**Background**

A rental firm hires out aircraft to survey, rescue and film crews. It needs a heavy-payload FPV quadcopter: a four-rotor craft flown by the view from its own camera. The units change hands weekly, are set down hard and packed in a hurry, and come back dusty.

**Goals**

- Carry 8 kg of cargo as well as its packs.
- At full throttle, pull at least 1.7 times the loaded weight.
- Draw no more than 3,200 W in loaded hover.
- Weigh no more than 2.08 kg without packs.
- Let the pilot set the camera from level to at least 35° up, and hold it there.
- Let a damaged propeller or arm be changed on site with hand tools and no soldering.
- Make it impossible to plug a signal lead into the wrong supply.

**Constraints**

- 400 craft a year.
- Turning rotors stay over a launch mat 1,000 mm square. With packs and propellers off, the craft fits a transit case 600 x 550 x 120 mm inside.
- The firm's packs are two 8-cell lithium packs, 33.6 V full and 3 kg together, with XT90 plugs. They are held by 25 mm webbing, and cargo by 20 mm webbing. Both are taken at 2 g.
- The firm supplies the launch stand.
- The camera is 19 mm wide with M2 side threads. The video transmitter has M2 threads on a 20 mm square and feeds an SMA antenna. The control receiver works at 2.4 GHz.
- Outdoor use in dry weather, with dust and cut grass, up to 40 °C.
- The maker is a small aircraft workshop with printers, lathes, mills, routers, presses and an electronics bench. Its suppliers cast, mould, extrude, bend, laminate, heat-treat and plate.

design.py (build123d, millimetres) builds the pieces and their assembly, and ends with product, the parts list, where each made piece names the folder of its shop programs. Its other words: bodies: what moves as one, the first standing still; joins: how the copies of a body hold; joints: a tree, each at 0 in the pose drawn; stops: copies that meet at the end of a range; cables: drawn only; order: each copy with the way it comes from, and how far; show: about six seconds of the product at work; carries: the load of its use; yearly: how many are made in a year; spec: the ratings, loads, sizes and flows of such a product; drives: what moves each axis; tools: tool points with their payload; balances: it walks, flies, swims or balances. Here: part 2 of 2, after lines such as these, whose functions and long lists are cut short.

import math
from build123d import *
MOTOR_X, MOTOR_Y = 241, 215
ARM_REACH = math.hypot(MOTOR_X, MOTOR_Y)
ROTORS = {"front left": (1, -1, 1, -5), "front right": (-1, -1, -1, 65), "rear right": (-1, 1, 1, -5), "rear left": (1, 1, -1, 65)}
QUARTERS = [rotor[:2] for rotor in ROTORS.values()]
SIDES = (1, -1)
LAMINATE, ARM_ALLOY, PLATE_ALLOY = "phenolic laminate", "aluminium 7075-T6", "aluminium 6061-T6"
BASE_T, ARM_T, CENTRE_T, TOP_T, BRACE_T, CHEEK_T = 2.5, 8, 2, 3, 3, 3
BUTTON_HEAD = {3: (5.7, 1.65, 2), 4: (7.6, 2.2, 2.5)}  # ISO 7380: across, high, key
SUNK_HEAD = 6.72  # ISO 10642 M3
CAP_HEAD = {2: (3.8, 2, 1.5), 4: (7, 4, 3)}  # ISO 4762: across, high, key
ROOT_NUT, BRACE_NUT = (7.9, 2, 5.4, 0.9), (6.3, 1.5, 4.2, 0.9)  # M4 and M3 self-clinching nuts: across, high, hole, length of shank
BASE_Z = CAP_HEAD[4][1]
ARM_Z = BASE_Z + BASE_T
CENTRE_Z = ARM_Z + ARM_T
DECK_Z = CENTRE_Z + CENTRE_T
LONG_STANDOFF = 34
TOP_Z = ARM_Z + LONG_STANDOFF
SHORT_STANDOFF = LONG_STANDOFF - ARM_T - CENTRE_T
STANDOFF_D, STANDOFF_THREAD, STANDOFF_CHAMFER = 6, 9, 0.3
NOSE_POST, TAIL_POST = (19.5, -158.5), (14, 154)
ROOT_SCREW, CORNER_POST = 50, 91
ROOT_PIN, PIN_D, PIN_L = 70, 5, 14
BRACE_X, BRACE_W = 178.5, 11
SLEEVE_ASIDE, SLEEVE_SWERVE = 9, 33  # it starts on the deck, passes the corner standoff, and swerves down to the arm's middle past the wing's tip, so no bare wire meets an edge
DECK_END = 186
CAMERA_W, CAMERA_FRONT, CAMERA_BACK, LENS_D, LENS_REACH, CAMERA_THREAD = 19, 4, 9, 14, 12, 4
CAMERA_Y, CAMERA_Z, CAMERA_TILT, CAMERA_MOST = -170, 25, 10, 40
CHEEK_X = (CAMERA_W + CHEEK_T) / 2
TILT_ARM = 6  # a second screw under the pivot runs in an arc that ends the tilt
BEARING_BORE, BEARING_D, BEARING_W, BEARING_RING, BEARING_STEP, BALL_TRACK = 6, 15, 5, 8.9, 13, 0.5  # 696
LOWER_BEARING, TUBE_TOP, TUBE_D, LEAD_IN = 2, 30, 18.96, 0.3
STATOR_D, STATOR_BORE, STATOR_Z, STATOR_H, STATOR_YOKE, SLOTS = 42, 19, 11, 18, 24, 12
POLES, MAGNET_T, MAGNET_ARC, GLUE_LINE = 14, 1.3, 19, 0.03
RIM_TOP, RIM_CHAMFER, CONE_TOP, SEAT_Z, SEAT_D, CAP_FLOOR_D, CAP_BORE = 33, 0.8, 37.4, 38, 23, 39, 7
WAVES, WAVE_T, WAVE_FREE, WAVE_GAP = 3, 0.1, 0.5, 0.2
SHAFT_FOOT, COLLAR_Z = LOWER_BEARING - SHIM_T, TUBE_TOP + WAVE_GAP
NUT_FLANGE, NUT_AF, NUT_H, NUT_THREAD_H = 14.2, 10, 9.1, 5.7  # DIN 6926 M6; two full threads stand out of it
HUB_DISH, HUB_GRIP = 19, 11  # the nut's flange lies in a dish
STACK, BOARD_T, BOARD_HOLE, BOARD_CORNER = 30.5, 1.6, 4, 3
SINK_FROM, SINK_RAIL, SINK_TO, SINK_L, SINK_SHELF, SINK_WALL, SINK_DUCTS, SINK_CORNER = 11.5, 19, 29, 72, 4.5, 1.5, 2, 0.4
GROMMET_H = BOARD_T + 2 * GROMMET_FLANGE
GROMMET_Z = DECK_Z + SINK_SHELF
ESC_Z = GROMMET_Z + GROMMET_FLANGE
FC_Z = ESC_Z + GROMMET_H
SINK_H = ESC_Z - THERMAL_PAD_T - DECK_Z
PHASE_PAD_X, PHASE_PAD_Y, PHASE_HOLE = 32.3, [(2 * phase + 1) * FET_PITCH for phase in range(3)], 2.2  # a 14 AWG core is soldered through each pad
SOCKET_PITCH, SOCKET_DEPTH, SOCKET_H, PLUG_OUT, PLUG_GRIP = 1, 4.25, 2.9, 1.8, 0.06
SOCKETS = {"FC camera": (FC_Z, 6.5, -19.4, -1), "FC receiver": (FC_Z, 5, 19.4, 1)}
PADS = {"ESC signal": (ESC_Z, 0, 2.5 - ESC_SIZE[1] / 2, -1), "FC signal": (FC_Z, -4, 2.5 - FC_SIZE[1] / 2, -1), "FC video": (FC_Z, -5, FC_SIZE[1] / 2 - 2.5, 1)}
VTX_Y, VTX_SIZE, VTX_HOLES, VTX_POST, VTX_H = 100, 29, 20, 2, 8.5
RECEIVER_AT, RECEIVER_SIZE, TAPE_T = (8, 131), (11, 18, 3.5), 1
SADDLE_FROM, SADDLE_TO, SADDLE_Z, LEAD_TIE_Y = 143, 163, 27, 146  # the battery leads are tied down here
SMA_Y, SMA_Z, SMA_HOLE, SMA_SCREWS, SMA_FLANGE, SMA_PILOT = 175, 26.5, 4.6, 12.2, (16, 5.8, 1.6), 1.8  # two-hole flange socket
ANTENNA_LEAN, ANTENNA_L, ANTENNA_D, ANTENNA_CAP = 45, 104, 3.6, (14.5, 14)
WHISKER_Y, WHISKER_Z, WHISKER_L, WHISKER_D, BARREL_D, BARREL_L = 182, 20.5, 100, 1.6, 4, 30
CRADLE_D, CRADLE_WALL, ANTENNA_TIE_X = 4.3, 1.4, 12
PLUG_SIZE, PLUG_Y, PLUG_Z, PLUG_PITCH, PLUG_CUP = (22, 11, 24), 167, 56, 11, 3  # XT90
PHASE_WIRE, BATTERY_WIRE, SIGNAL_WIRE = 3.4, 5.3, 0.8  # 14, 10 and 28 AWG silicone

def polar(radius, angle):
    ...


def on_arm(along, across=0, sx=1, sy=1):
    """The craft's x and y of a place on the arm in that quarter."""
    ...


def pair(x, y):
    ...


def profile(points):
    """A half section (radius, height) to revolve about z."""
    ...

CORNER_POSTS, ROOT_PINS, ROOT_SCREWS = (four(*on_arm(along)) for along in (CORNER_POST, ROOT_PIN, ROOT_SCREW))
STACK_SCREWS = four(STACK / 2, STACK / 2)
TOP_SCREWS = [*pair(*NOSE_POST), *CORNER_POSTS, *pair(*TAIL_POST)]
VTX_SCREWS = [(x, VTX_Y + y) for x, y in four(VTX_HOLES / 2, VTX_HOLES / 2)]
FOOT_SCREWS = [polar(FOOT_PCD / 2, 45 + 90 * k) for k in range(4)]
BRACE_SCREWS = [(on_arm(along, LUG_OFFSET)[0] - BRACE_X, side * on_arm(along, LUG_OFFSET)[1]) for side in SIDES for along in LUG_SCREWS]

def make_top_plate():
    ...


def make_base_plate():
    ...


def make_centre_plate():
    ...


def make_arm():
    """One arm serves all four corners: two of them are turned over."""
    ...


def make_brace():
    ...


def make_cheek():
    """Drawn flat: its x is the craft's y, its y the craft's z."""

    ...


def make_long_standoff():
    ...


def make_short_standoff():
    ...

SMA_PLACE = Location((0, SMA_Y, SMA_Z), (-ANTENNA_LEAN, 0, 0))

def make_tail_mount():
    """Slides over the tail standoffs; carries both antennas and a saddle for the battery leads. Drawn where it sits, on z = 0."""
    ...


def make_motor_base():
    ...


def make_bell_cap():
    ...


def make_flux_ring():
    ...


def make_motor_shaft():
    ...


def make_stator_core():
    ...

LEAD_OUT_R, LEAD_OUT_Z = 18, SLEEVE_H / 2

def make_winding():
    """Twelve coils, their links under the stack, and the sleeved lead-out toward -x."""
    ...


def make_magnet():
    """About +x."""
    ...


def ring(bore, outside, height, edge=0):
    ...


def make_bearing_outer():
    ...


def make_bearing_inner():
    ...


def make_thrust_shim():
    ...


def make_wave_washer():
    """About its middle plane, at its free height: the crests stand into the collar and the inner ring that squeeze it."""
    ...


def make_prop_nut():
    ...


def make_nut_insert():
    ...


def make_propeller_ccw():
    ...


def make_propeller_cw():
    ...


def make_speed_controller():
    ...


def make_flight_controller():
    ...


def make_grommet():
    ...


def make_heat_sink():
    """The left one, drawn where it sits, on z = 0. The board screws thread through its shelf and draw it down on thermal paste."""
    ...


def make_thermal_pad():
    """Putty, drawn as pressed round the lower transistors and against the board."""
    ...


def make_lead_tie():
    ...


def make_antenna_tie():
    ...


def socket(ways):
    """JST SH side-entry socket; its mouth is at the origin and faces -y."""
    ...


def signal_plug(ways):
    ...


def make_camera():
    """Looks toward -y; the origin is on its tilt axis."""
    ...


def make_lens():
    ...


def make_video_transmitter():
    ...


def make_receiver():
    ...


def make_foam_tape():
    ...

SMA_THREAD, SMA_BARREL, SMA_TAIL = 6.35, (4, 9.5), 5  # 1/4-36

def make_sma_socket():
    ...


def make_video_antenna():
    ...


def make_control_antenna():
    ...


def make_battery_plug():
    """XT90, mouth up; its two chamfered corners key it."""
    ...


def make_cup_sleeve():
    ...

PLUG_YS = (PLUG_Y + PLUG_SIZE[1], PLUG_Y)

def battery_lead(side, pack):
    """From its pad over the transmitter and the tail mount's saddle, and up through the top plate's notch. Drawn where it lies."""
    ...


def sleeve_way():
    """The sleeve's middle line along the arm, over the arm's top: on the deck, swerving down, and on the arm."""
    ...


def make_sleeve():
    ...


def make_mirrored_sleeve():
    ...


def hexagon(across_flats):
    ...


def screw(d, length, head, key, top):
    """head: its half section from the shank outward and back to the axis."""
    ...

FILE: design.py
def button_screw(d, length):
    across, high, key = BUTTON_HEAD[d]
    return screw(d, length, [(d / 2, 0), (across / 2, 0), (across / 2, 0.15 * high), (0.38 * across, 0.8 * high, 0.35 * across), (0.22 * across, high), (0, high)], key, high)


def make_top_screw():
    return screw(3, 8, [(3 / 2, (3 - SUNK_HEAD) / 2), (SUNK_HEAD / 2, 0), (0, 0)], 2, 0)


def cap_screw(d, length):
    across, high, key = CAP_HEAD[d]
    return screw(d, length, [(d / 2, 0), (across / 2, 0), (across / 2, high, 0.1 * d), (0, high)], key, high)


def make_flange_screw():
    return screw(2.2, 6.5, [(1.1, 0), (2.1, 0), (2.1, 1.8, 0.9), (0, 1.8)], 1.3, 1.8)


def make_end_screw():
    return screw(3, 6, [(3 / 2, 0), (4.4, 0), (4.4, 1.4, 0.4), (0, 1.4)], 2, 1.4)


def press_nut(d, across, high, shank, deep):
    with BuildPart() as nut:
        revolve(profile([(d / 2, -deep), (shank / 2, -deep), (shank / 2, 0), (across / 2, 0), (across / 2, high), (d / 2, high)]))
    return nut.part


def make_root_pin():
    """Coiled, and drawn as it has sprung into its hole."""
    return ring(PIN_D / 2, PIN_D, PIN_L, 0.5)


def make_board_nut():
    with BuildPart() as nut:
        extrude(hexagon(5.5), 2.4)
        revolve(profile([(0, 2.4), (2.6, 2.4), (2.6, 4, 0.6), (0, 4)]))
        Hole(3 / 2)
    return nut.part


# Places

FLIP = Rot(180, 0, 0)


def up(points, z):
    return [Pos(x, y, z) for x, y in points]


def down(points, z):
    return [Pos(x, y, z) * FLIP for x, y in points]


ARM_WAYS = [Rot(0, 0, math.degrees(math.atan2(sy * MOTOR_Y, sx * MOTOR_X))) for sx, sy in QUARTERS]
ARM_PLACES = [way * Pos(0, 0, ARM_Z + ARM_T / 2) * (Rot(0, 0, 0) if sx == sy else FLIP) for way, (sx, sy) in zip(ARM_WAYS, QUARTERS)]
MOTORS = [way * Pos(ARM_REACH, 0, CENTRE_Z) for way in ARM_WAYS]
BELLS = [Pos(sx * MOTOR_X, sy * MOTOR_Y, CENTRE_Z) * Rot(0, 0, angle) for sx, sy, _, angle in ROTORS.values()]
HANDS = [rotor[2] for rotor in ROTORS.values()]
BEARING_LEVELS = (LOWER_BEARING, TUBE_TOP - BEARING_W)
BRACES = [Rot(0, 0, angle) * Pos(BRACE_X, 0, ARM_Z - BRACE_T) for angle in (0, 180)]
CAMERA_PLACE = Pos(0, CAMERA_Y, CAMERA_Z) * Rot(-CAMERA_TILT, 0, 0)
SOCKET_PLACES = [Pos(x, y, z + BOARD_T) * Rot(0, 0, 90 + 90 * way) for z, x, y, way in SOCKETS.values()]
SINKS = [Rot(0, 0, angle) * Pos(0, 0, DECK_Z) for angle in (0, 180)]


def copies(piece, places):
    return [piece.moved(place) for place in places]


if __name__ == "__main__":
    assembly = Compound(children=[
        Pos(0, 0, BASE_Z) * make_base_plate(),  # Base plate-1
        Pos(0, 0, CENTRE_Z) * make_centre_plate(),  # Centre plate-1
        Pos(0, 0, TOP_Z) * make_top_plate(),  # Top plate-1
        *copies(make_arm(), ARM_PLACES),  # Arm
        *copies(make_brace(), BRACES),  # Brace
        *copies(make_cheek(), [Plane.YZ.offset(side * CHEEK_X - CHEEK_T / 2).location for side in SIDES]),  # Cheek
        *copies(make_long_standoff(), up(pair(*NOSE_POST), ARM_Z)),  # Long standoff
        *copies(make_short_standoff(), up(CORNER_POSTS + pair(*TAIL_POST), DECK_Z)),  # Short standoff
        Pos(0, 0, DECK_Z) * make_tail_mount(),  # Tail mount-1
        *copies(press_nut(4, *ROOT_NUT), up(ROOT_SCREWS, DECK_Z)),  # Root nut
        *copies(press_nut(3, *BRACE_NUT), [brace * place for brace in BRACES for place in down(BRACE_SCREWS, 0)]),  # Press nut
        *copies(cap_screw(4, 16), down(ROOT_SCREWS, BASE_Z)),  # Root screw
        *copies(make_root_pin(), up(ROOT_PINS, (BASE_Z + DECK_Z - PIN_L) / 2)),  # Root pin
        *copies(button_screw(3, 20), down(CORNER_POSTS, BASE_Z)),  # Corner screw
        *copies(button_screw(3, 35), down(STACK_SCREWS, BASE_Z)),  # Board screw
        *copies(button_screw(3, 10), down(pair(*NOSE_POST), BASE_Z) + down(pair(*TAIL_POST), CENTRE_Z)),  # Standoff screw
        *copies(button_screw(3, 14), [brace * place for brace in BRACES for place in up(BRACE_SCREWS, BRACE_T + ARM_T)]),  # Brace screw
        *copies(make_top_screw(), up(TOP_SCREWS, TOP_Z + TOP_T)),  # Top screw
        *copies(button_screw(4, 14), [motor * place for motor in MOTORS for place in down(FOOT_SCREWS, -ARM_T)]),  # Motor screw
        *copies(make_motor_base(), MOTORS),  # Motor base
        *copies(make_stator_core(), MOTORS),  # Stator core
        *copies(make_winding(), MOTORS),  # Winding
        *copies(make_bearing_outer(), [motor * Pos(0, 0, z) for motor in MOTORS for z in BEARING_LEVELS]),  # Bearing outer
        *copies(make_bearing_inner(), [bell * Pos(0, 0, z) for bell in BELLS for z in BEARING_LEVELS]),  # Bearing inner
        *copies(make_motor_shaft(), BELLS),  # Motor shaft
        *copies(make_bell_cap(), BELLS),  # Bell cap
        *copies(make_flux_ring(), BELLS),  # Flux ring
        *copies(make_magnet(), [bell * Rot(0, 0, 360 * (k + 0.5) / POLES) for bell in BELLS for k in range(POLES)]),  # Magnet
        *copies(make_thrust_shim(), [bell * Pos(0, 0, SHAFT_FOOT) for bell in BELLS]),  # Thrust shim
        *copies(make_wave_washer(), [bell * Pos(0, 0, TUBE_TOP + WAVE_GAP / 2) for bell in BELLS]),  # Wave washer
        *copies(make_end_screw(), [bell * Pos(0, 0, SHAFT_FOOT) * FLIP for bell in BELLS]),  # End screw
        *copies(make_propeller_ccw(), [bell * Pos(0, 0, SEAT_Z) for bell, hand in zip(BELLS, HANDS) if hand > 0]),  # Propeller CCW
        *copies(make_propeller_cw(), [bell * Pos(0, 0, SEAT_Z) for bell, hand in zip(BELLS, HANDS) if hand < 0]),  # Propeller CW
        *copies(make_prop_nut(), [bell * Pos(0, 0, SEAT_Z + HUB_GRIP) for bell in BELLS]),  # Propeller nut
        *copies(make_nut_insert(), [bell * Pos(0, 0, SEAT_Z + HUB_GRIP + NUT_THREAD_H) for bell in BELLS]),  # Nut insert
        *copies(make_sleeve(), [way * Pos(0, 0, CENTRE_Z) for way, (sx, sy) in zip(ARM_WAYS, QUARTERS) if sx == sy]),  # Sleeve
        *copies(make_mirrored_sleeve(), [way * Pos(0, 0, CENTRE_Z) for way, (sx, sy) in zip(ARM_WAYS, QUARTERS) if sx != sy]),  # Mirrored sleeve
        Pos(0, 0, ESC_Z) * make_speed_controller(),  # Speed controller-1
        Pos(0, 0, FC_Z) * make_flight_controller(),  # Flight controller-1
        *copies(make_grommet(), up(STACK_SCREWS, GROMMET_Z) + up(STACK_SCREWS, GROMMET_Z + GROMMET_H)),  # Grommet
        *copies(make_board_nut(), up(STACK_SCREWS, GROMMET_Z + 2 * GROMMET_H)),  # Board nut
        *copies(make_heat_sink(), SINKS),  # Heat sink
        *copies(make_thermal_pad(), [sink * Pos(0, 0, SINK_H) for sink in SINKS]),  # Thermal pad
        *copies(socket(4), SOCKET_PLACES),  # Lead socket
        *copies(signal_plug(4), SOCKET_PLACES),  # Lead plug
        CAMERA_PLACE * make_camera(),  # Camera-1
        CAMERA_PLACE * make_lens(),  # Lens-1
        *copies(cap_screw(2, 6), [CAMERA_PLACE * Pos(side * (CHEEK_X + CHEEK_T / 2), 0, z) * Rot(0, side * 90, 0) for side in SIDES for z in (0, -TILT_ARM)]),  # Camera screw
        Pos(0, VTX_Y, DECK_Z) * make_video_transmitter(),  # Video transmitter-1
        *copies(cap_screw(2, 6), down(VTX_SCREWS, CENTRE_Z)),  # Transmitter screw
        Pos(*RECEIVER_AT, DECK_Z) * make_foam_tape(),  # Foam tape-1
        Pos(*RECEIVER_AT, DECK_Z + TAPE_T) * make_receiver(),  # Receiver-1
        SMA_PLACE * make_sma_socket(),  # SMA socket-1
        *copies(make_flange_screw(), [SMA_PLACE * place for place in up(pair(SMA_SCREWS / 2, 0), SMA_FLANGE[2])]),  # Flange screw
        SMA_PLACE * make_video_antenna(),  # Video antenna-1
        Pos(0, WHISKER_Y, WHISKER_Z) * make_control_antenna(),  # Control antenna-1
        *copies(make_antenna_tie(), [place * Rot(0, 0, 90) for place in up(pair(ANTENNA_TIE_X, (WHISKER_Y - BARREL_D / 2 + DECK_END) / 2), DECK_Z)]),  # Antenna tie
        battery_lead(-1, 0),  # Long plus lead-1
        battery_lead(1, 0),  # Long minus lead-1
        battery_lead(-1, 1),  # Short plus lead-1
        battery_lead(1, 1),  # Short minus lead-1
        Pos(0, LEAD_TIE_Y, DECK_Z) * make_lead_tie(),  # Lead tie-1
        *copies(make_battery_plug(), [Pos(0, y, PLUG_Z) for y in PLUG_YS]),  # Battery plug
        *copies(make_cup_sleeve(), [place for y in PLUG_YS for place in down(pair(-PLUG_PITCH / 2, y), PLUG_Z)]),  # Cup sleeve
    ])


# Product


def named(piece, *numbers):
    return [f"{piece}-{number}" for number in numbers]


def every(piece, count):
    return named(piece, *range(1, count + 1))


def share(piece, each, group):
    """The copies of one motor, brace or board, where each has several."""
    return named(piece, *range(each * (group - 1) + 1, each * group + 1))


def made(folder, material, finish, **more):
    return {"folder": folder, "material": material, "finish": finish, **more}


def bought(name, finish, material, grams, **more):
    return {"bought": name, "finish": finish, "material": material, "grams": grams, **more}


def standard(name, finish="blackened steel"):
    return {"bought": name, "finish": finish}


def locked(name):
    """A screw with thread lock: everything on the frame shakes."""
    return standard(f"{name} with thread lock")


def thread(male, d, pitch, start, end):
    return {"male": male, "d": d, "pitch": pitch, "from": list(start), "to": list(end)}


def standoff_threads(length):
    return [thread(False, 3, 0.5, (0, 0, 0), (0, 0, STANDOFF_THREAD)), thread(False, 3, 0.5, (0, 0, length), (0, 0, length - STANDOFF_THREAD))]


CARBON, CARBON_GREY, BLACK, ANODISED = "#1d1e20 plastic", "#1d1e20 anodised", "#0e0e0f plastic", "#121213 anodised"
STATOR = "wound stator 42 x 18, 12 slots, 380 rpm/V brushless motor, 33.6 V 65 A"
CAMERA = "FPV camera 19 mm, 1/2.7 inch, 5 V 1 W"
PROP_NUT = "DIN 6926 M6 flanged nylon-insert nut"
PIECES = {
    "Base plate": made("base_plate", PLATE_ALLOY, CARBON_GREY),
    "Centre plate": made("centre_plate", PLATE_ALLOY, CARBON_GREY),
    "Top plate": made("top_plate", LAMINATE, "#27282a plastic"),
    "Arm": made("arm", ARM_ALLOY, CARBON_GREY),
    "Brace": made("brace", PLATE_ALLOY, CARBON_GREY),
    "Cheek": made("cheek", LAMINATE, CARBON),
    "Long standoff": made("long_standoff", "aluminium 6061-T6", "aluminium", threads=standoff_threads(LONG_STANDOFF)),
    "Short standoff": made("short_standoff", "aluminium 6061-T6", "aluminium", threads=standoff_threads(SHORT_STANDOFF)),
    "Tail mount": made("tail_mount", "PETG", BLACK),  # TPU filament in the product
    "Motor base": made("motor_base", "aluminium 7075-T6", ANODISED),
    "Bell cap": made("bell_cap", "aluminium 7075-T6", ANODISED),
    "Flux ring": made("flux_ring", "mild steel S235", "#3a3b3d paint"),
    "Motor shaft": made("motor_shaft", "stainless steel 420", "stainless steel"),
    "Propeller CCW": made("propeller_ccw", "PA6-GF30", BLACK),
    "Propeller CW": made("propeller_cw", "PA6-GF30", BLACK),
    "Speed controller": made("speed_controller", "FR4", "#14161a plastic"),
    "Flight controller": made("flight_controller", "FR4", "#14161a plastic"),
    "Heat sink": made("heat_sink", "aluminium 6063-T6", ANODISED, threads=[thread(False, 3, 0.5, (x, y, 0), (x, y, SINK_SHELF)) for x, y in STACK_SCREWS if x > 0]),
    "Root nut": standard("CLINCH M4", "zinc steel"),
    "Press nut": standard("CLINCH M3", "zinc steel"),
    "Root screw": locked("ISO4762 M4x16"),
    "Root pin": bought("ISO 8748 coiled spring pin 5 x 14", "stainless steel", "stainless steel 420", 1.5),
    "Corner screw": locked("ISO7380 M3x20"),
    "Board screw": locked("ISO7380 M3x35"),
    "Standoff screw": locked("ISO7380 M3x10"),
    "Brace screw": locked("ISO7380 M3x14"),
    "Top screw": locked("ISO10642 M3x8"),
    "Motor screw": locked("ISO7380 M4x14"),
    "Camera screw": standard("ISO4762 M2x6 with nylon patch"),  # goes dry into the ABS case, and still grips after the tilt is set anew
    "Transmitter screw": locked("ISO4762 M2x6"),
    "Flange screw": standard("TAPPING 2.2x6.5"),
    "Board nut": standard("ISO10511 M3", "zinc steel"),
    "Bearing outer": standard("BEARING 696", "steel"),  # 696 ZZ: shielded on both faces and greased for life
    "Bearing inner": standard("BEARING 696", "steel"),
    "Wave washer": bought("bearing preload wave washer 6.1 x 8.5 x 0.1, three waves, 0.5 free, 6 N at 0.2", "stainless steel", "stainless spring steel 301", 0.03, flexible=True),
    "Stator core": bought(STATOR, "#3d4a40 paint", "electrical steel M270-35A", 76),
    "Winding": bought(STATOR, "#33200f paint", "copper", 44),
    "Magnet": bought("neodymium arc magnet N45SH 18 x 7.3 x 1.3", "nickel", "neodymium", 1.28),
    "Thrust shim": bought("shim washer 6.1 x 8.5 x 1", "brass", "brass C260", 0.2),
    "End screw": bought("wafer head socket screw M3x6 with thread lock", "blackened steel", "steel", 0.9, threads=[thread(True, 3, 0.5, (0, 0, 0), (0, 0, -6))]),
    # Right-hand on all four rotors: the bell's serrations carry the torque, so the hub can't turn the nut, and the nylon ring locks it
    "Propeller nut": bought(PROP_NUT, "blackened steel", "steel", 3.8, threads=[thread(False, 6, 1, (0, 0, 0), (0, 0, NUT_THREAD_H))]),
    "Nut insert": bought(PROP_NUT, "white plastic", "PA6", 0.1),
    **{name: bought("braided cable sleeve 8 mm", "black fabric", "PET", 1.8) for name in ("Sleeve", "Mirrored sleeve")},
    "Grommet": bought("M3 anti-vibration grommet for a 4 mm hole", "#2a2a2c rubber", "silicone", 0.15),
    "Thermal pad": bought("putty thermal pad 2 mm, 6 W/m K, insulating", "#55585c rubber", "silicone", 2.3),
    **{name: bought("cable tie 3.6 mm", BLACK, "PA6", 0.3, flexible=True) for name in ("Lead tie", "Antenna tie")},
    "Lead socket": bought("JST SH 4-way socket SM04B-SRSS", "#e8e2cf plastic", "PA6", 0.1),
    "Lead plug": bought("JST SH 4-way plug SHR-04V", "white plastic", "PA6", 0.05),
    "Camera": bought(CAMERA, BLACK, "ABS", 8, threads=[thread(False, 2, 0.4, (side * CAMERA_W / 2, 0, z), (side * (CAMERA_W / 2 - CAMERA_THREAD), 0, z))
                                                       for side in SIDES for z in (0, -TILT_ARM)]),
    "Lens": bought(CAMERA, "#39434d glass", "glass", 0.5),
    "Video transmitter": bought("5.8 GHz video transmitter with heat sink, 10 V 8 W", ANODISED, "aluminium", 14,
                                threads=[thread(False, 2, 0.4, (x, y - VTX_Y, 0), (x, y - VTX_Y, 4.5)) for x, y in VTX_SCREWS]),
    "Foam tape": bought("double-sided foam tape 1 mm", "grey foam", "foam", 0.1),
    "Receiver": bought("2.4 GHz radio receiver, 5 V 0.5 W", BLACK, "FR4", 1.5),
    "SMA socket": bought("SMA two-hole flange socket with pigtail", "brass", "brass C360", 3,
                         threads=[thread(True, SMA_THREAD, 0.706, (0, 0, SMA_BARREL[0]), (0, 0, SMA_BARREL[1]))]),
    "Video antenna": bought("5.8 GHz stalk antenna, SMA", BLACK, "ABS", 9, threads=[thread(False, SMA_THREAD, 0.706, (0, 0, SMA_BARREL[0] + 1), (0, 0, SMA_BARREL[1]))]),
    "Control antenna": bought("2.4 GHz T antenna", BLACK, "PVC", 1.5),
    **{f"{length} {pole} lead": bought(f"silicone cable 10 AWG {colour}, {mm} mm", f"{colour} rubber", "copper", round(0.068 * mm))
       for length, mm in (("Long", 160), ("Short", 145)) for pole, colour in (("plus", "red"), ("minus", "black"))},
    "Battery plug": bought("XT90 battery plug, 8S 33.6 V 90 A, 120 A for seconds", "#e3b33c plastic", "PA6", 8),
    "Cup sleeve": bought("adhesive-lined heat-shrink sleeve 9 mm, 3:1", "black rubber", "LDPE", 0.1),
}

PIGTAILS = {f"Battery plug-{k}": [f"{length} {pole} lead-1" for pole in ("plus", "minus")] for k, length in ((1, "Long"), (2, "Short"))}
LEADS = [lead for leads in PIGTAILS.values() for lead in leads]
PROPELLERS = [f"Propeller {'CCW' if hand > 0 else 'CW'}-{HANDS[:k + 1].count(hand)}" for k, hand in enumerate(HANDS)]
SLEEVES = [f"{'Sleeve' if sx == sy else 'Mirrored sleeve'}-{1 + k // 2}" for k, (sx, sy) in enumerate(QUARTERS)]
FC_SOCKETS = every("Lead socket", 2)
NUMBERS = range(1, len(ROTORS) + 1)
BODIES = {
    "frame": ["Base plate-1"],
    **{f"{name} rotor": [*(f"{piece}-{k}" for piece in ("Bell cap", "Flux ring", "Motor shaft", "Thrust shim", "Wave washer", "End screw", "Propeller nut", "Nut insert")),
                         PROPELLERS[k - 1], *share("Magnet", POLES, k), *share("Bearing inner", 2, k)] for k, name in zip(NUMBERS, ROTORS)},
    "camera": ["Camera-1", "Lens-1", *every("Camera screw", 4)],
}
JOINTS = [
    *({"name": f"{name} rotor", "type": "hinge", "on": "frame", "moves": f"{name} rotor", "at": [sx * MOTOR_X, sy * MOTOR_Y, CENTRE_Z + STATOR_Z + STATOR_H / 2],
       "axis": [0, 0, hand]} for name, (sx, sy, hand, _) in ROTORS.items()),
    {"name": "camera tilt", "type": "hinge", "on": "frame", "moves": "camera", "at": [0, CAMERA_Y, CAMERA_Z], "axis": [-1, 0, 0],
     "range": [-CAMERA_TILT, CAMERA_MOST - CAMERA_TILT], "holds_by": ["Camera screw-1", "Cheek-1"]},
]

JOINS = [
    *([nut, "Centre plate-1", "press"] for nut in every("Root nut", 4)),
    *([nut, f"Brace-{k}", "press"] for k in (1, 2) for nut in share("Press nut", 4, k)),
    *([f"Root pin-{k}", pinned, "press"] for k in NUMBERS for pinned in ("Base plate-1", f"Arm-{k}", "Centre plate-1")),
    *([outer, f"Motor base-{k}", "press"] for k in NUMBERS for outer in share("Bearing outer", 2, k)),  # and retaining compound
    *([f"Stator core-{k}", f"Motor base-{k}", "glue"] for k in NUMBERS),
    *([f"Bell cap-{k}", f"{other}-{k}", "press"] for k in NUMBERS for other in ("Motor shaft", "Flux ring")),  # the ring is bonded as well
    *([magnet, f"Flux ring-{k}", "glue"] for k in NUMBERS for magnet in share("Magnet", POLES, k)),
    *([f"Nut insert-{k}", f"Propeller nut-{k}", "crimp"] for k in NUMBERS),
    *([sleeve, f"Arm-{k}", "glue"] for k, sleeve in zip(NUMBERS, SLEEVES)),  # wrapped on with cloth tape
    *([f"Thermal pad-{k}", f"Heat sink-{k}", "glue"] for k in (1, 2)),  # by its own tack
    *([part, "Flight controller-1", "solder"] for part in FC_SOCKETS),
    *([f"Lead plug-{k}", f"Lead socket-{k}", "press"] for k in (1, 2)),
    *([lead, end, "solder"] for plug, leads in PIGTAILS.items() for lead in leads for end in (plug, "Speed controller-1")),
    *([sleeve, lead, "press"] for sleeve, lead in zip(every("Cup sleeve", 4), LEADS)),  # shrunk on
    ["Foam tape-1", "Centre plate-1", "glue"],
    ["Receiver-1", "Foam tape-1", "glue"],
    *([f"Antenna tie-{k}", "Control antenna-1", "tie"] for k in (1, 2)),
    *(["Lead tie-1", tied, "tie"] for tied in ("Tail mount-1", *PIGTAILS["Battery plug-2"])),
]

ABOVE, BELOW, AHEAD, BEHIND = (0, 0, 1), (0, 0, -1), (0, -1, 0), (0, 1, 0)
STALK = (0, *polar(1, 90 - ANTENNA_LEAN))


def put(names, way=None, travel=40, **more):
    step = {"put": [names] if isinstance(names, str) else names, **more}
    return {**step, "from": list(way), "travel": travel} if way else step


def group(name, *steps):
    return {"group": name, "steps": list(steps)}


def motor_steps(k):
    """The glued bell is balanced to 0.6 g mm with epoxy putty in the ring's skirt, under the magnets; it then slides into its bearings by hand."""
    lower, upper = ([f"Bearing outer-{n}", f"Bearing inner-{n}"] for n in (2 * k - 1, 2 * k))
    return [
        group(f"bell {k}", put(f"Motor shaft-{k}"), put(f"Bell cap-{k}", ABOVE), put(f"Flux ring-{k}", BELOW), put(share("Magnet", POLES, k), BELOW),
              put(f"Wave washer-{k}", BELOW)),
        group(f"motor {k}", put(f"Motor base-{k}"), put(lower, BELOW, 15), put(upper, ABOVE, 15), put([f"Stator core-{k}", f"Winding-{k}"], ABOVE),
              put(f"@bell {k}", ABOVE), *(put(f"{piece}-{k}", BELOW, 15) for piece in ("Thrust shim", "End screw"))),
        put(f"@motor {k}", ABOVE),
        put(share("Motor screw", 4, k), BELOW, 20),
    ]

ORDER = [
    put("Base plate-1"),
    *(put(f"Arm-{k}", ABOVE, 20) for k in NUMBERS),
    group("deck", put("Centre plate-1"), put(every("Root nut", 4), ABOVE, 10)),
    put("@deck", ABOVE, 20),
    put(every("Root pin", 4), ABOVE, 20),
    put(every("Root screw", 4), BELOW),
    put(every("Heat sink", 2), ABOVE, 20),
    put(every("Board screw", 4), BELOW),
    put(every("Short standoff", 6) + every("Long standoff", 2), ABOVE),
    put(every("Corner screw", 4) + every("Standoff screw", 4), BELOW),
    *(step for k in (1, 2) for step in (group(f"brace {k}", put(f"Brace-{k}"), put(share("Press nut", 4, k), BELOW, 10)),
                                        put(f"@brace {k}", BELOW, 20), put(share("Brace screw", 4, k), ABOVE, 20))),
    *(step for k in NUMBERS for step in motor_steps(k)),
    put(SLEEVES, ABOVE, 30),
    put("Video transmitter-1", ABOVE, 20),
    put(every("Transmitter screw", 4), BELOW, 10),
    put("Foam tape-1", ABOVE, 20),
    put("Receiver-1", ABOVE, 20),
    put("Tail mount-1", ABOVE),
    put("Control antenna-1", ABOVE, 20),
    put(every("Antenna tie", 2), in_place="tied"),
    put("SMA socket-1", STALK, 20),
    put(every("Flange screw", 2), STALK, 20),
    put("Video antenna-1", STALK, 20),
    put(every("Thermal pad", 2), ABOVE, 20),
    # The battery leads are soldered on the bench; the phase wires on the open board, before the flight controller covers it; the harness and the
    # transmitter's lead once the flight controller is on
    *(group(f"pigtail {k}", put(plug), put(share("Cup sleeve", 2, k), BELOW, 10), put(leads, BELOW, 10)) for k, (plug, leads) in enumerate(PIGTAILS.items(), 1)),
    group("speed controller", put("Speed controller-1"), put(share("Grommet", 4, 1), ABOVE, 10),
          put("@pigtail 1", ABOVE, 60), put("@pigtail 2", ABOVE, 60)),
    put("@speed controller", ABOVE, 60),
    put("Lead tie-1", in_place="tied"),
    group("flight controller", put("Flight controller-1"), put(FC_SOCKETS, ABOVE, 10), put(share("Grommet", 4, 2), ABOVE, 10)),
    put("@flight controller", ABOVE),
    put(every("Board nut", 4), ABOVE, 10),
    group("camera cage", put(["Camera-1", "Lens-1"]),
          *(put(names, (side, 0, 0), 15) for k, side in zip((1, 2), SIDES) for names in (f"Cheek-{k}", share("Camera screw", 2, k)))),
    put("@camera cage", ABOVE),
    put("Lead plug-1", AHEAD, 8),
    put("Lead plug-2", BEHIND, 8),
    put("Top plate-1", ABOVE, 50),
    put(every("Top screw", 8), ABOVE, 15),
    put(PROPELLERS, ABOVE),
    *(put([f"Propeller nut-{k}", f"Nut insert-{k}"], ABOVE, 15) for k in NUMBERS),
]


def cable(d, colour, *points):
    """points: place and direction, and the body if it isn't the frame."""
    return {"d": d, "finish": f"{colour} rubber", "through": [[(*body, "frame")[0], list(place), list(way)] for place, way, *body in points]}


def phase_wire(sx, sy, pad_y, lane):
    """From its pad through the air over the root screw and pin, into the sleeve, and out of it into the motor's foot."""
    on_pad = ESC_Z + BOARD_T + PHASE_WIRE / 2
    deck, swerve, arm = sleeve_way()
    in_sleeve = [(edge @ at + Vector(0, 0, 1).cross(edge % at).normalized() * lane, edge % at) for edge, at in ((deck, 0), (swerve, 0), (swerve, 0.5), (arm, 0), (arm, 1))]
    stations = [(((ROOT_SCREW + ROOT_PIN) / 2, SLEEVE_ASIDE / 3 + 1.2 * lane, on_pad - CENTRE_Z - 2), (1, 0.4, -0.3)), *in_sleeve,
                ((ARM_REACH - LEAD_OUT_R, lane, LEAD_OUT_Z), (1, 0, 0))]
    return cable(PHASE_WIRE, "black", ((sx * PHASE_PAD_X, sy * pad_y, on_pad), (*on_arm(1, 0, sx, sy), 0.2)),
                 *(((*on_arm(u, v, sx, sy), CENTRE_Z + z), (*on_arm(du, dv, sx, sy), dz)) for (u, v, z), (du, dv, dz) in stations))


def cores(colours, *points):
    """The wires of one lead, side by side at the pitch of plugs and pads."""
    shifts = [SOCKET_PITCH * (k - (len(colours) - 1) / 2) for k in range(len(colours))]
    return [cable(SIGNAL_WIRE, colour, *(((x + shift, y, z), *rest) for (x, y, z), *rest in points)) for colour, shift in zip(colours, shifts)]


def at_plug(name):
    """Where a lead leaves that socket's plug, and the way it leaves."""
    z, x, y, way = SOCKETS[name]
    return (x, y + way * PLUG_OUT, z + BOARD_T + SOCKET_H / 2), (0, way, 0)


def at_pad(name):
    """Where a soldered lead lies on its pads, and the way it leaves."""
    z, x, y, way = PADS[name]
    return (x, y, z + BOARD_T + SIGNAL_WIRE / 2), (0, way, 0.2)


def into(place, way):
    return place, tuple(-v for v in way)


FOUR_CORES, FIVE_CORES = ["red", "black", "grey", "grey"], ["red", "black", "grey", "black", "grey"]
LEAD_Z = FC_Z + BOARD_T + SOCKET_H / 2
CAMERA_LEAD = tuple((CAMERA_PLACE * Pos(0, CAMERA_BACK, -4)).position)
SMA_LEAD = tuple((SMA_PLACE * Pos(0, 0, -SMA_TAIL)).position)
RECEIVER_Z = DECK_Z + TAPE_T + RECEIVER_SIZE[2] / 2
# Rails
#   VBAT  two 8S packs on the XT90 plugs, 29.6 V (33.6 V full), 71 A in loaded hover and 208 A for seconds at full throttle: four 10 AWG leads
#         to the speed controller's shunts, and on through a 1 A fuse and the harness. The motor processors hold the sum to 230 A, under the 240 A of the two plugs.
#         The packs' halves are anti-spark XT90-S. Eight polymer capacitors on the board bear 32 A of ripple; loaded hover makes 25 A
#   10 V  gate supply, converter on the speed controller, 0.2 A; its 3.3 V regulator feeds the four motor processors
#   10 V  converter on the flight controller, 2 A: video transmitter
#   5 V   converter on the flight controller, 2 A: camera and receiver; its 3.3 V regulator feeds processor and sensors
# Loads. Only the two 5 V leads plug in, at the flight controller; every other end of a signal lead is soldered
#   each motor      its own bridge on the speed controller, 65 A peak, three soldered 14 AWG wires; position from back-EMF, braking by the bridge
#   speed controller  eight-way harness: VBAT, ground, four throttle signals, current and telemetry
#   camera          four-way lead to the overlay chip: 5 V, ground, video, control
#   transmitter     five-way lead from the overlay chip: 10 V, ground, video, video ground, control; pigtail to the SMA socket
#   receiver        four-way lead to a serial port: 5 V, ground, send, receive; coaxial lead to the T antenna
#   stop            the radio's disarm switch and failsafe open all bridges; unplugging isolates. The motors' supply has no fuse: both
#                   controllers watch its voltage and current
CABLES = [
    *(phase_wire(sx, sy, pad_y, lane) for sx, sy in QUARTERS for pad_y, lane in zip(PHASE_PAD_Y, (-PHASE_WIRE, 0, PHASE_WIRE))),
    *cores(["red", "black", *["grey"] * 6], at_pad("ESC signal"), ((-1, -56, (ESC_Z + FC_Z) / 2 + BOARD_T + SOCKET_H / 2), ABOVE), ((-2, -51, LEAD_Z), BEHIND),
           into(*at_pad("FC signal"))),
    *cores(FOUR_CORES, at_plug("FC camera"), ((8, -50, 30), (0, -1, -0.2)), ((6, -80, 10), AHEAD), ((3, -110, 24), AHEAD),  # a wave of slack for the camera's tilt
           ((0, -140, 11), AHEAD), (CAMERA_LEAD, (0, -1, 0.2), "camera")),
    *cores(FIVE_CORES[::-1], at_pad("FC video"), ((-9, 50, 34), (-0.4, 1, 0)), ((-17, 66, 32), (0, 1, -0.6)), ((-12, VTX_Y - VTX_SIZE / 2, DECK_Z + 4), BEHIND)),
    *cores(FOUR_CORES[::-1], at_plug("FC receiver"), ((9, 50, 34), (0.4, 1, 0)), ((17, 68, 32), (0.2, 1, -0.3)), ((18, VTX_Y, 21), BEHIND),
           ((RECEIVER_AT[0] + 3, RECEIVER_AT[1] - RECEIVER_SIZE[1] / 2, RECEIVER_Z), (-0.4, 1, 0))),
    cable(1.2, "black", ((-2, VTX_Y + VTX_SIZE / 2, DECK_Z + 4), BEHIND), ((-1, 150, DECK_Z + 1.5), BEHIND), ((0, 163, DECK_Z + 1.5), BEHIND), (SMA_LEAD, STALK)),
    cable(1.1, "grey", ((RECEIVER_AT[0] - 4.5, RECEIVER_AT[1] + RECEIVER_SIZE[1] / 2, RECEIVER_Z), (-0.5, 1, 0)), ((2.4, SADDLE_FROM + 2, WHISKER_Z - 1), BEHIND),
          ((2.4, 173, WHISKER_Z - 1), BEHIND), ((1.5, WHISKER_Y - BARREL_D / 2, WHISKER_Z), BEHIND)),
]

ROTOR_JOINTS = [f"{name} rotor" for name in ROTORS]
PAYLOAD_KG, BATTERY_KG, FULL_THRUST = 8, 3, 63  # newtons of one rotor at 9,500 rpm: the loaded craft then pulls 2 g


def spun(front, rear, left=0):
    """Turns of each rotor: more behind pitches the craft forward, more on the left rolls it right."""
    return {f"{name} rotor": 360 * ((rear if sy > 0 else front) + left * (sx > 0)) for name, (sx, sy, _, _) in ROTORS.items()}


product = {
    "name": "X15 heavy-payload FPV quadcopter",
    "yearly": 400,
    "pieces": PIECES,
    "bodies": BODIES,
    "joins": JOINS,
    "joints": JOINTS,
    "stops": [{"joint": "camera tilt", "at": at, "between": ["Camera screw-2", "Cheek-1"]} for at in (-CAMERA_TILT, CAMERA_MOST - CAMERA_TILT)],
    # 0.025 N m an ampere: 32 A continuous, 65 A at most; 380 rpm/V at 29.6 V. Loaded hover takes 0.66 N m at 6,800 rpm, full thrust 1.3 N m
    "drives": [{"joint": joint, "by": [f"Stator core-{k}", f"Flux ring-{k}"], "rated": 0.8, "peak": 1.6, "speed": 67500} for k, joint in zip(NUMBERS, ROTOR_JOINTS)],
    "tools": [{"on": "Base plate-1", "at": [0, 0, BASE_Z], "payload_kg": PAYLOAD_KG}],
    "balances": True,
    # Packs and cargo hang in their owner's straps, and are taken at 2 g
    "carries": [{"on": ["Top plate-1"], "newtons": 20 * BATTERY_KG}, {"on": ["Base plate-1"], "newtons": 20 * PAYLOAD_KG}],
    "cables": CABLES,
    "order": ORDER,
    "show": [
        {"move": {"camera tilt": CAMERA_MOST - CAMERA_TILT}, "seconds": 0.8},
        {"move": {**spun(1, 1), "camera tilt": 0}, "seconds": 1.2},
        {"move": spun(5, 5), "seconds": 1.6, "steady": True},
        {"move": spun(8, 9), "seconds": 1.2, "steady": True},
        {"move": spun(11, 12, 1), "seconds": 1.2, "steady": True},
    ],
    "spec": {"grams": 2080, "volts": 33.6, "watts": 3200,
             "loads": [{"on": f"Motor base-{k}", "newtons": FULL_THRUST, "way": list(ABOVE)} for k, (sx, _) in zip(NUMBERS, QUARTERS) if sx > 0]},
}
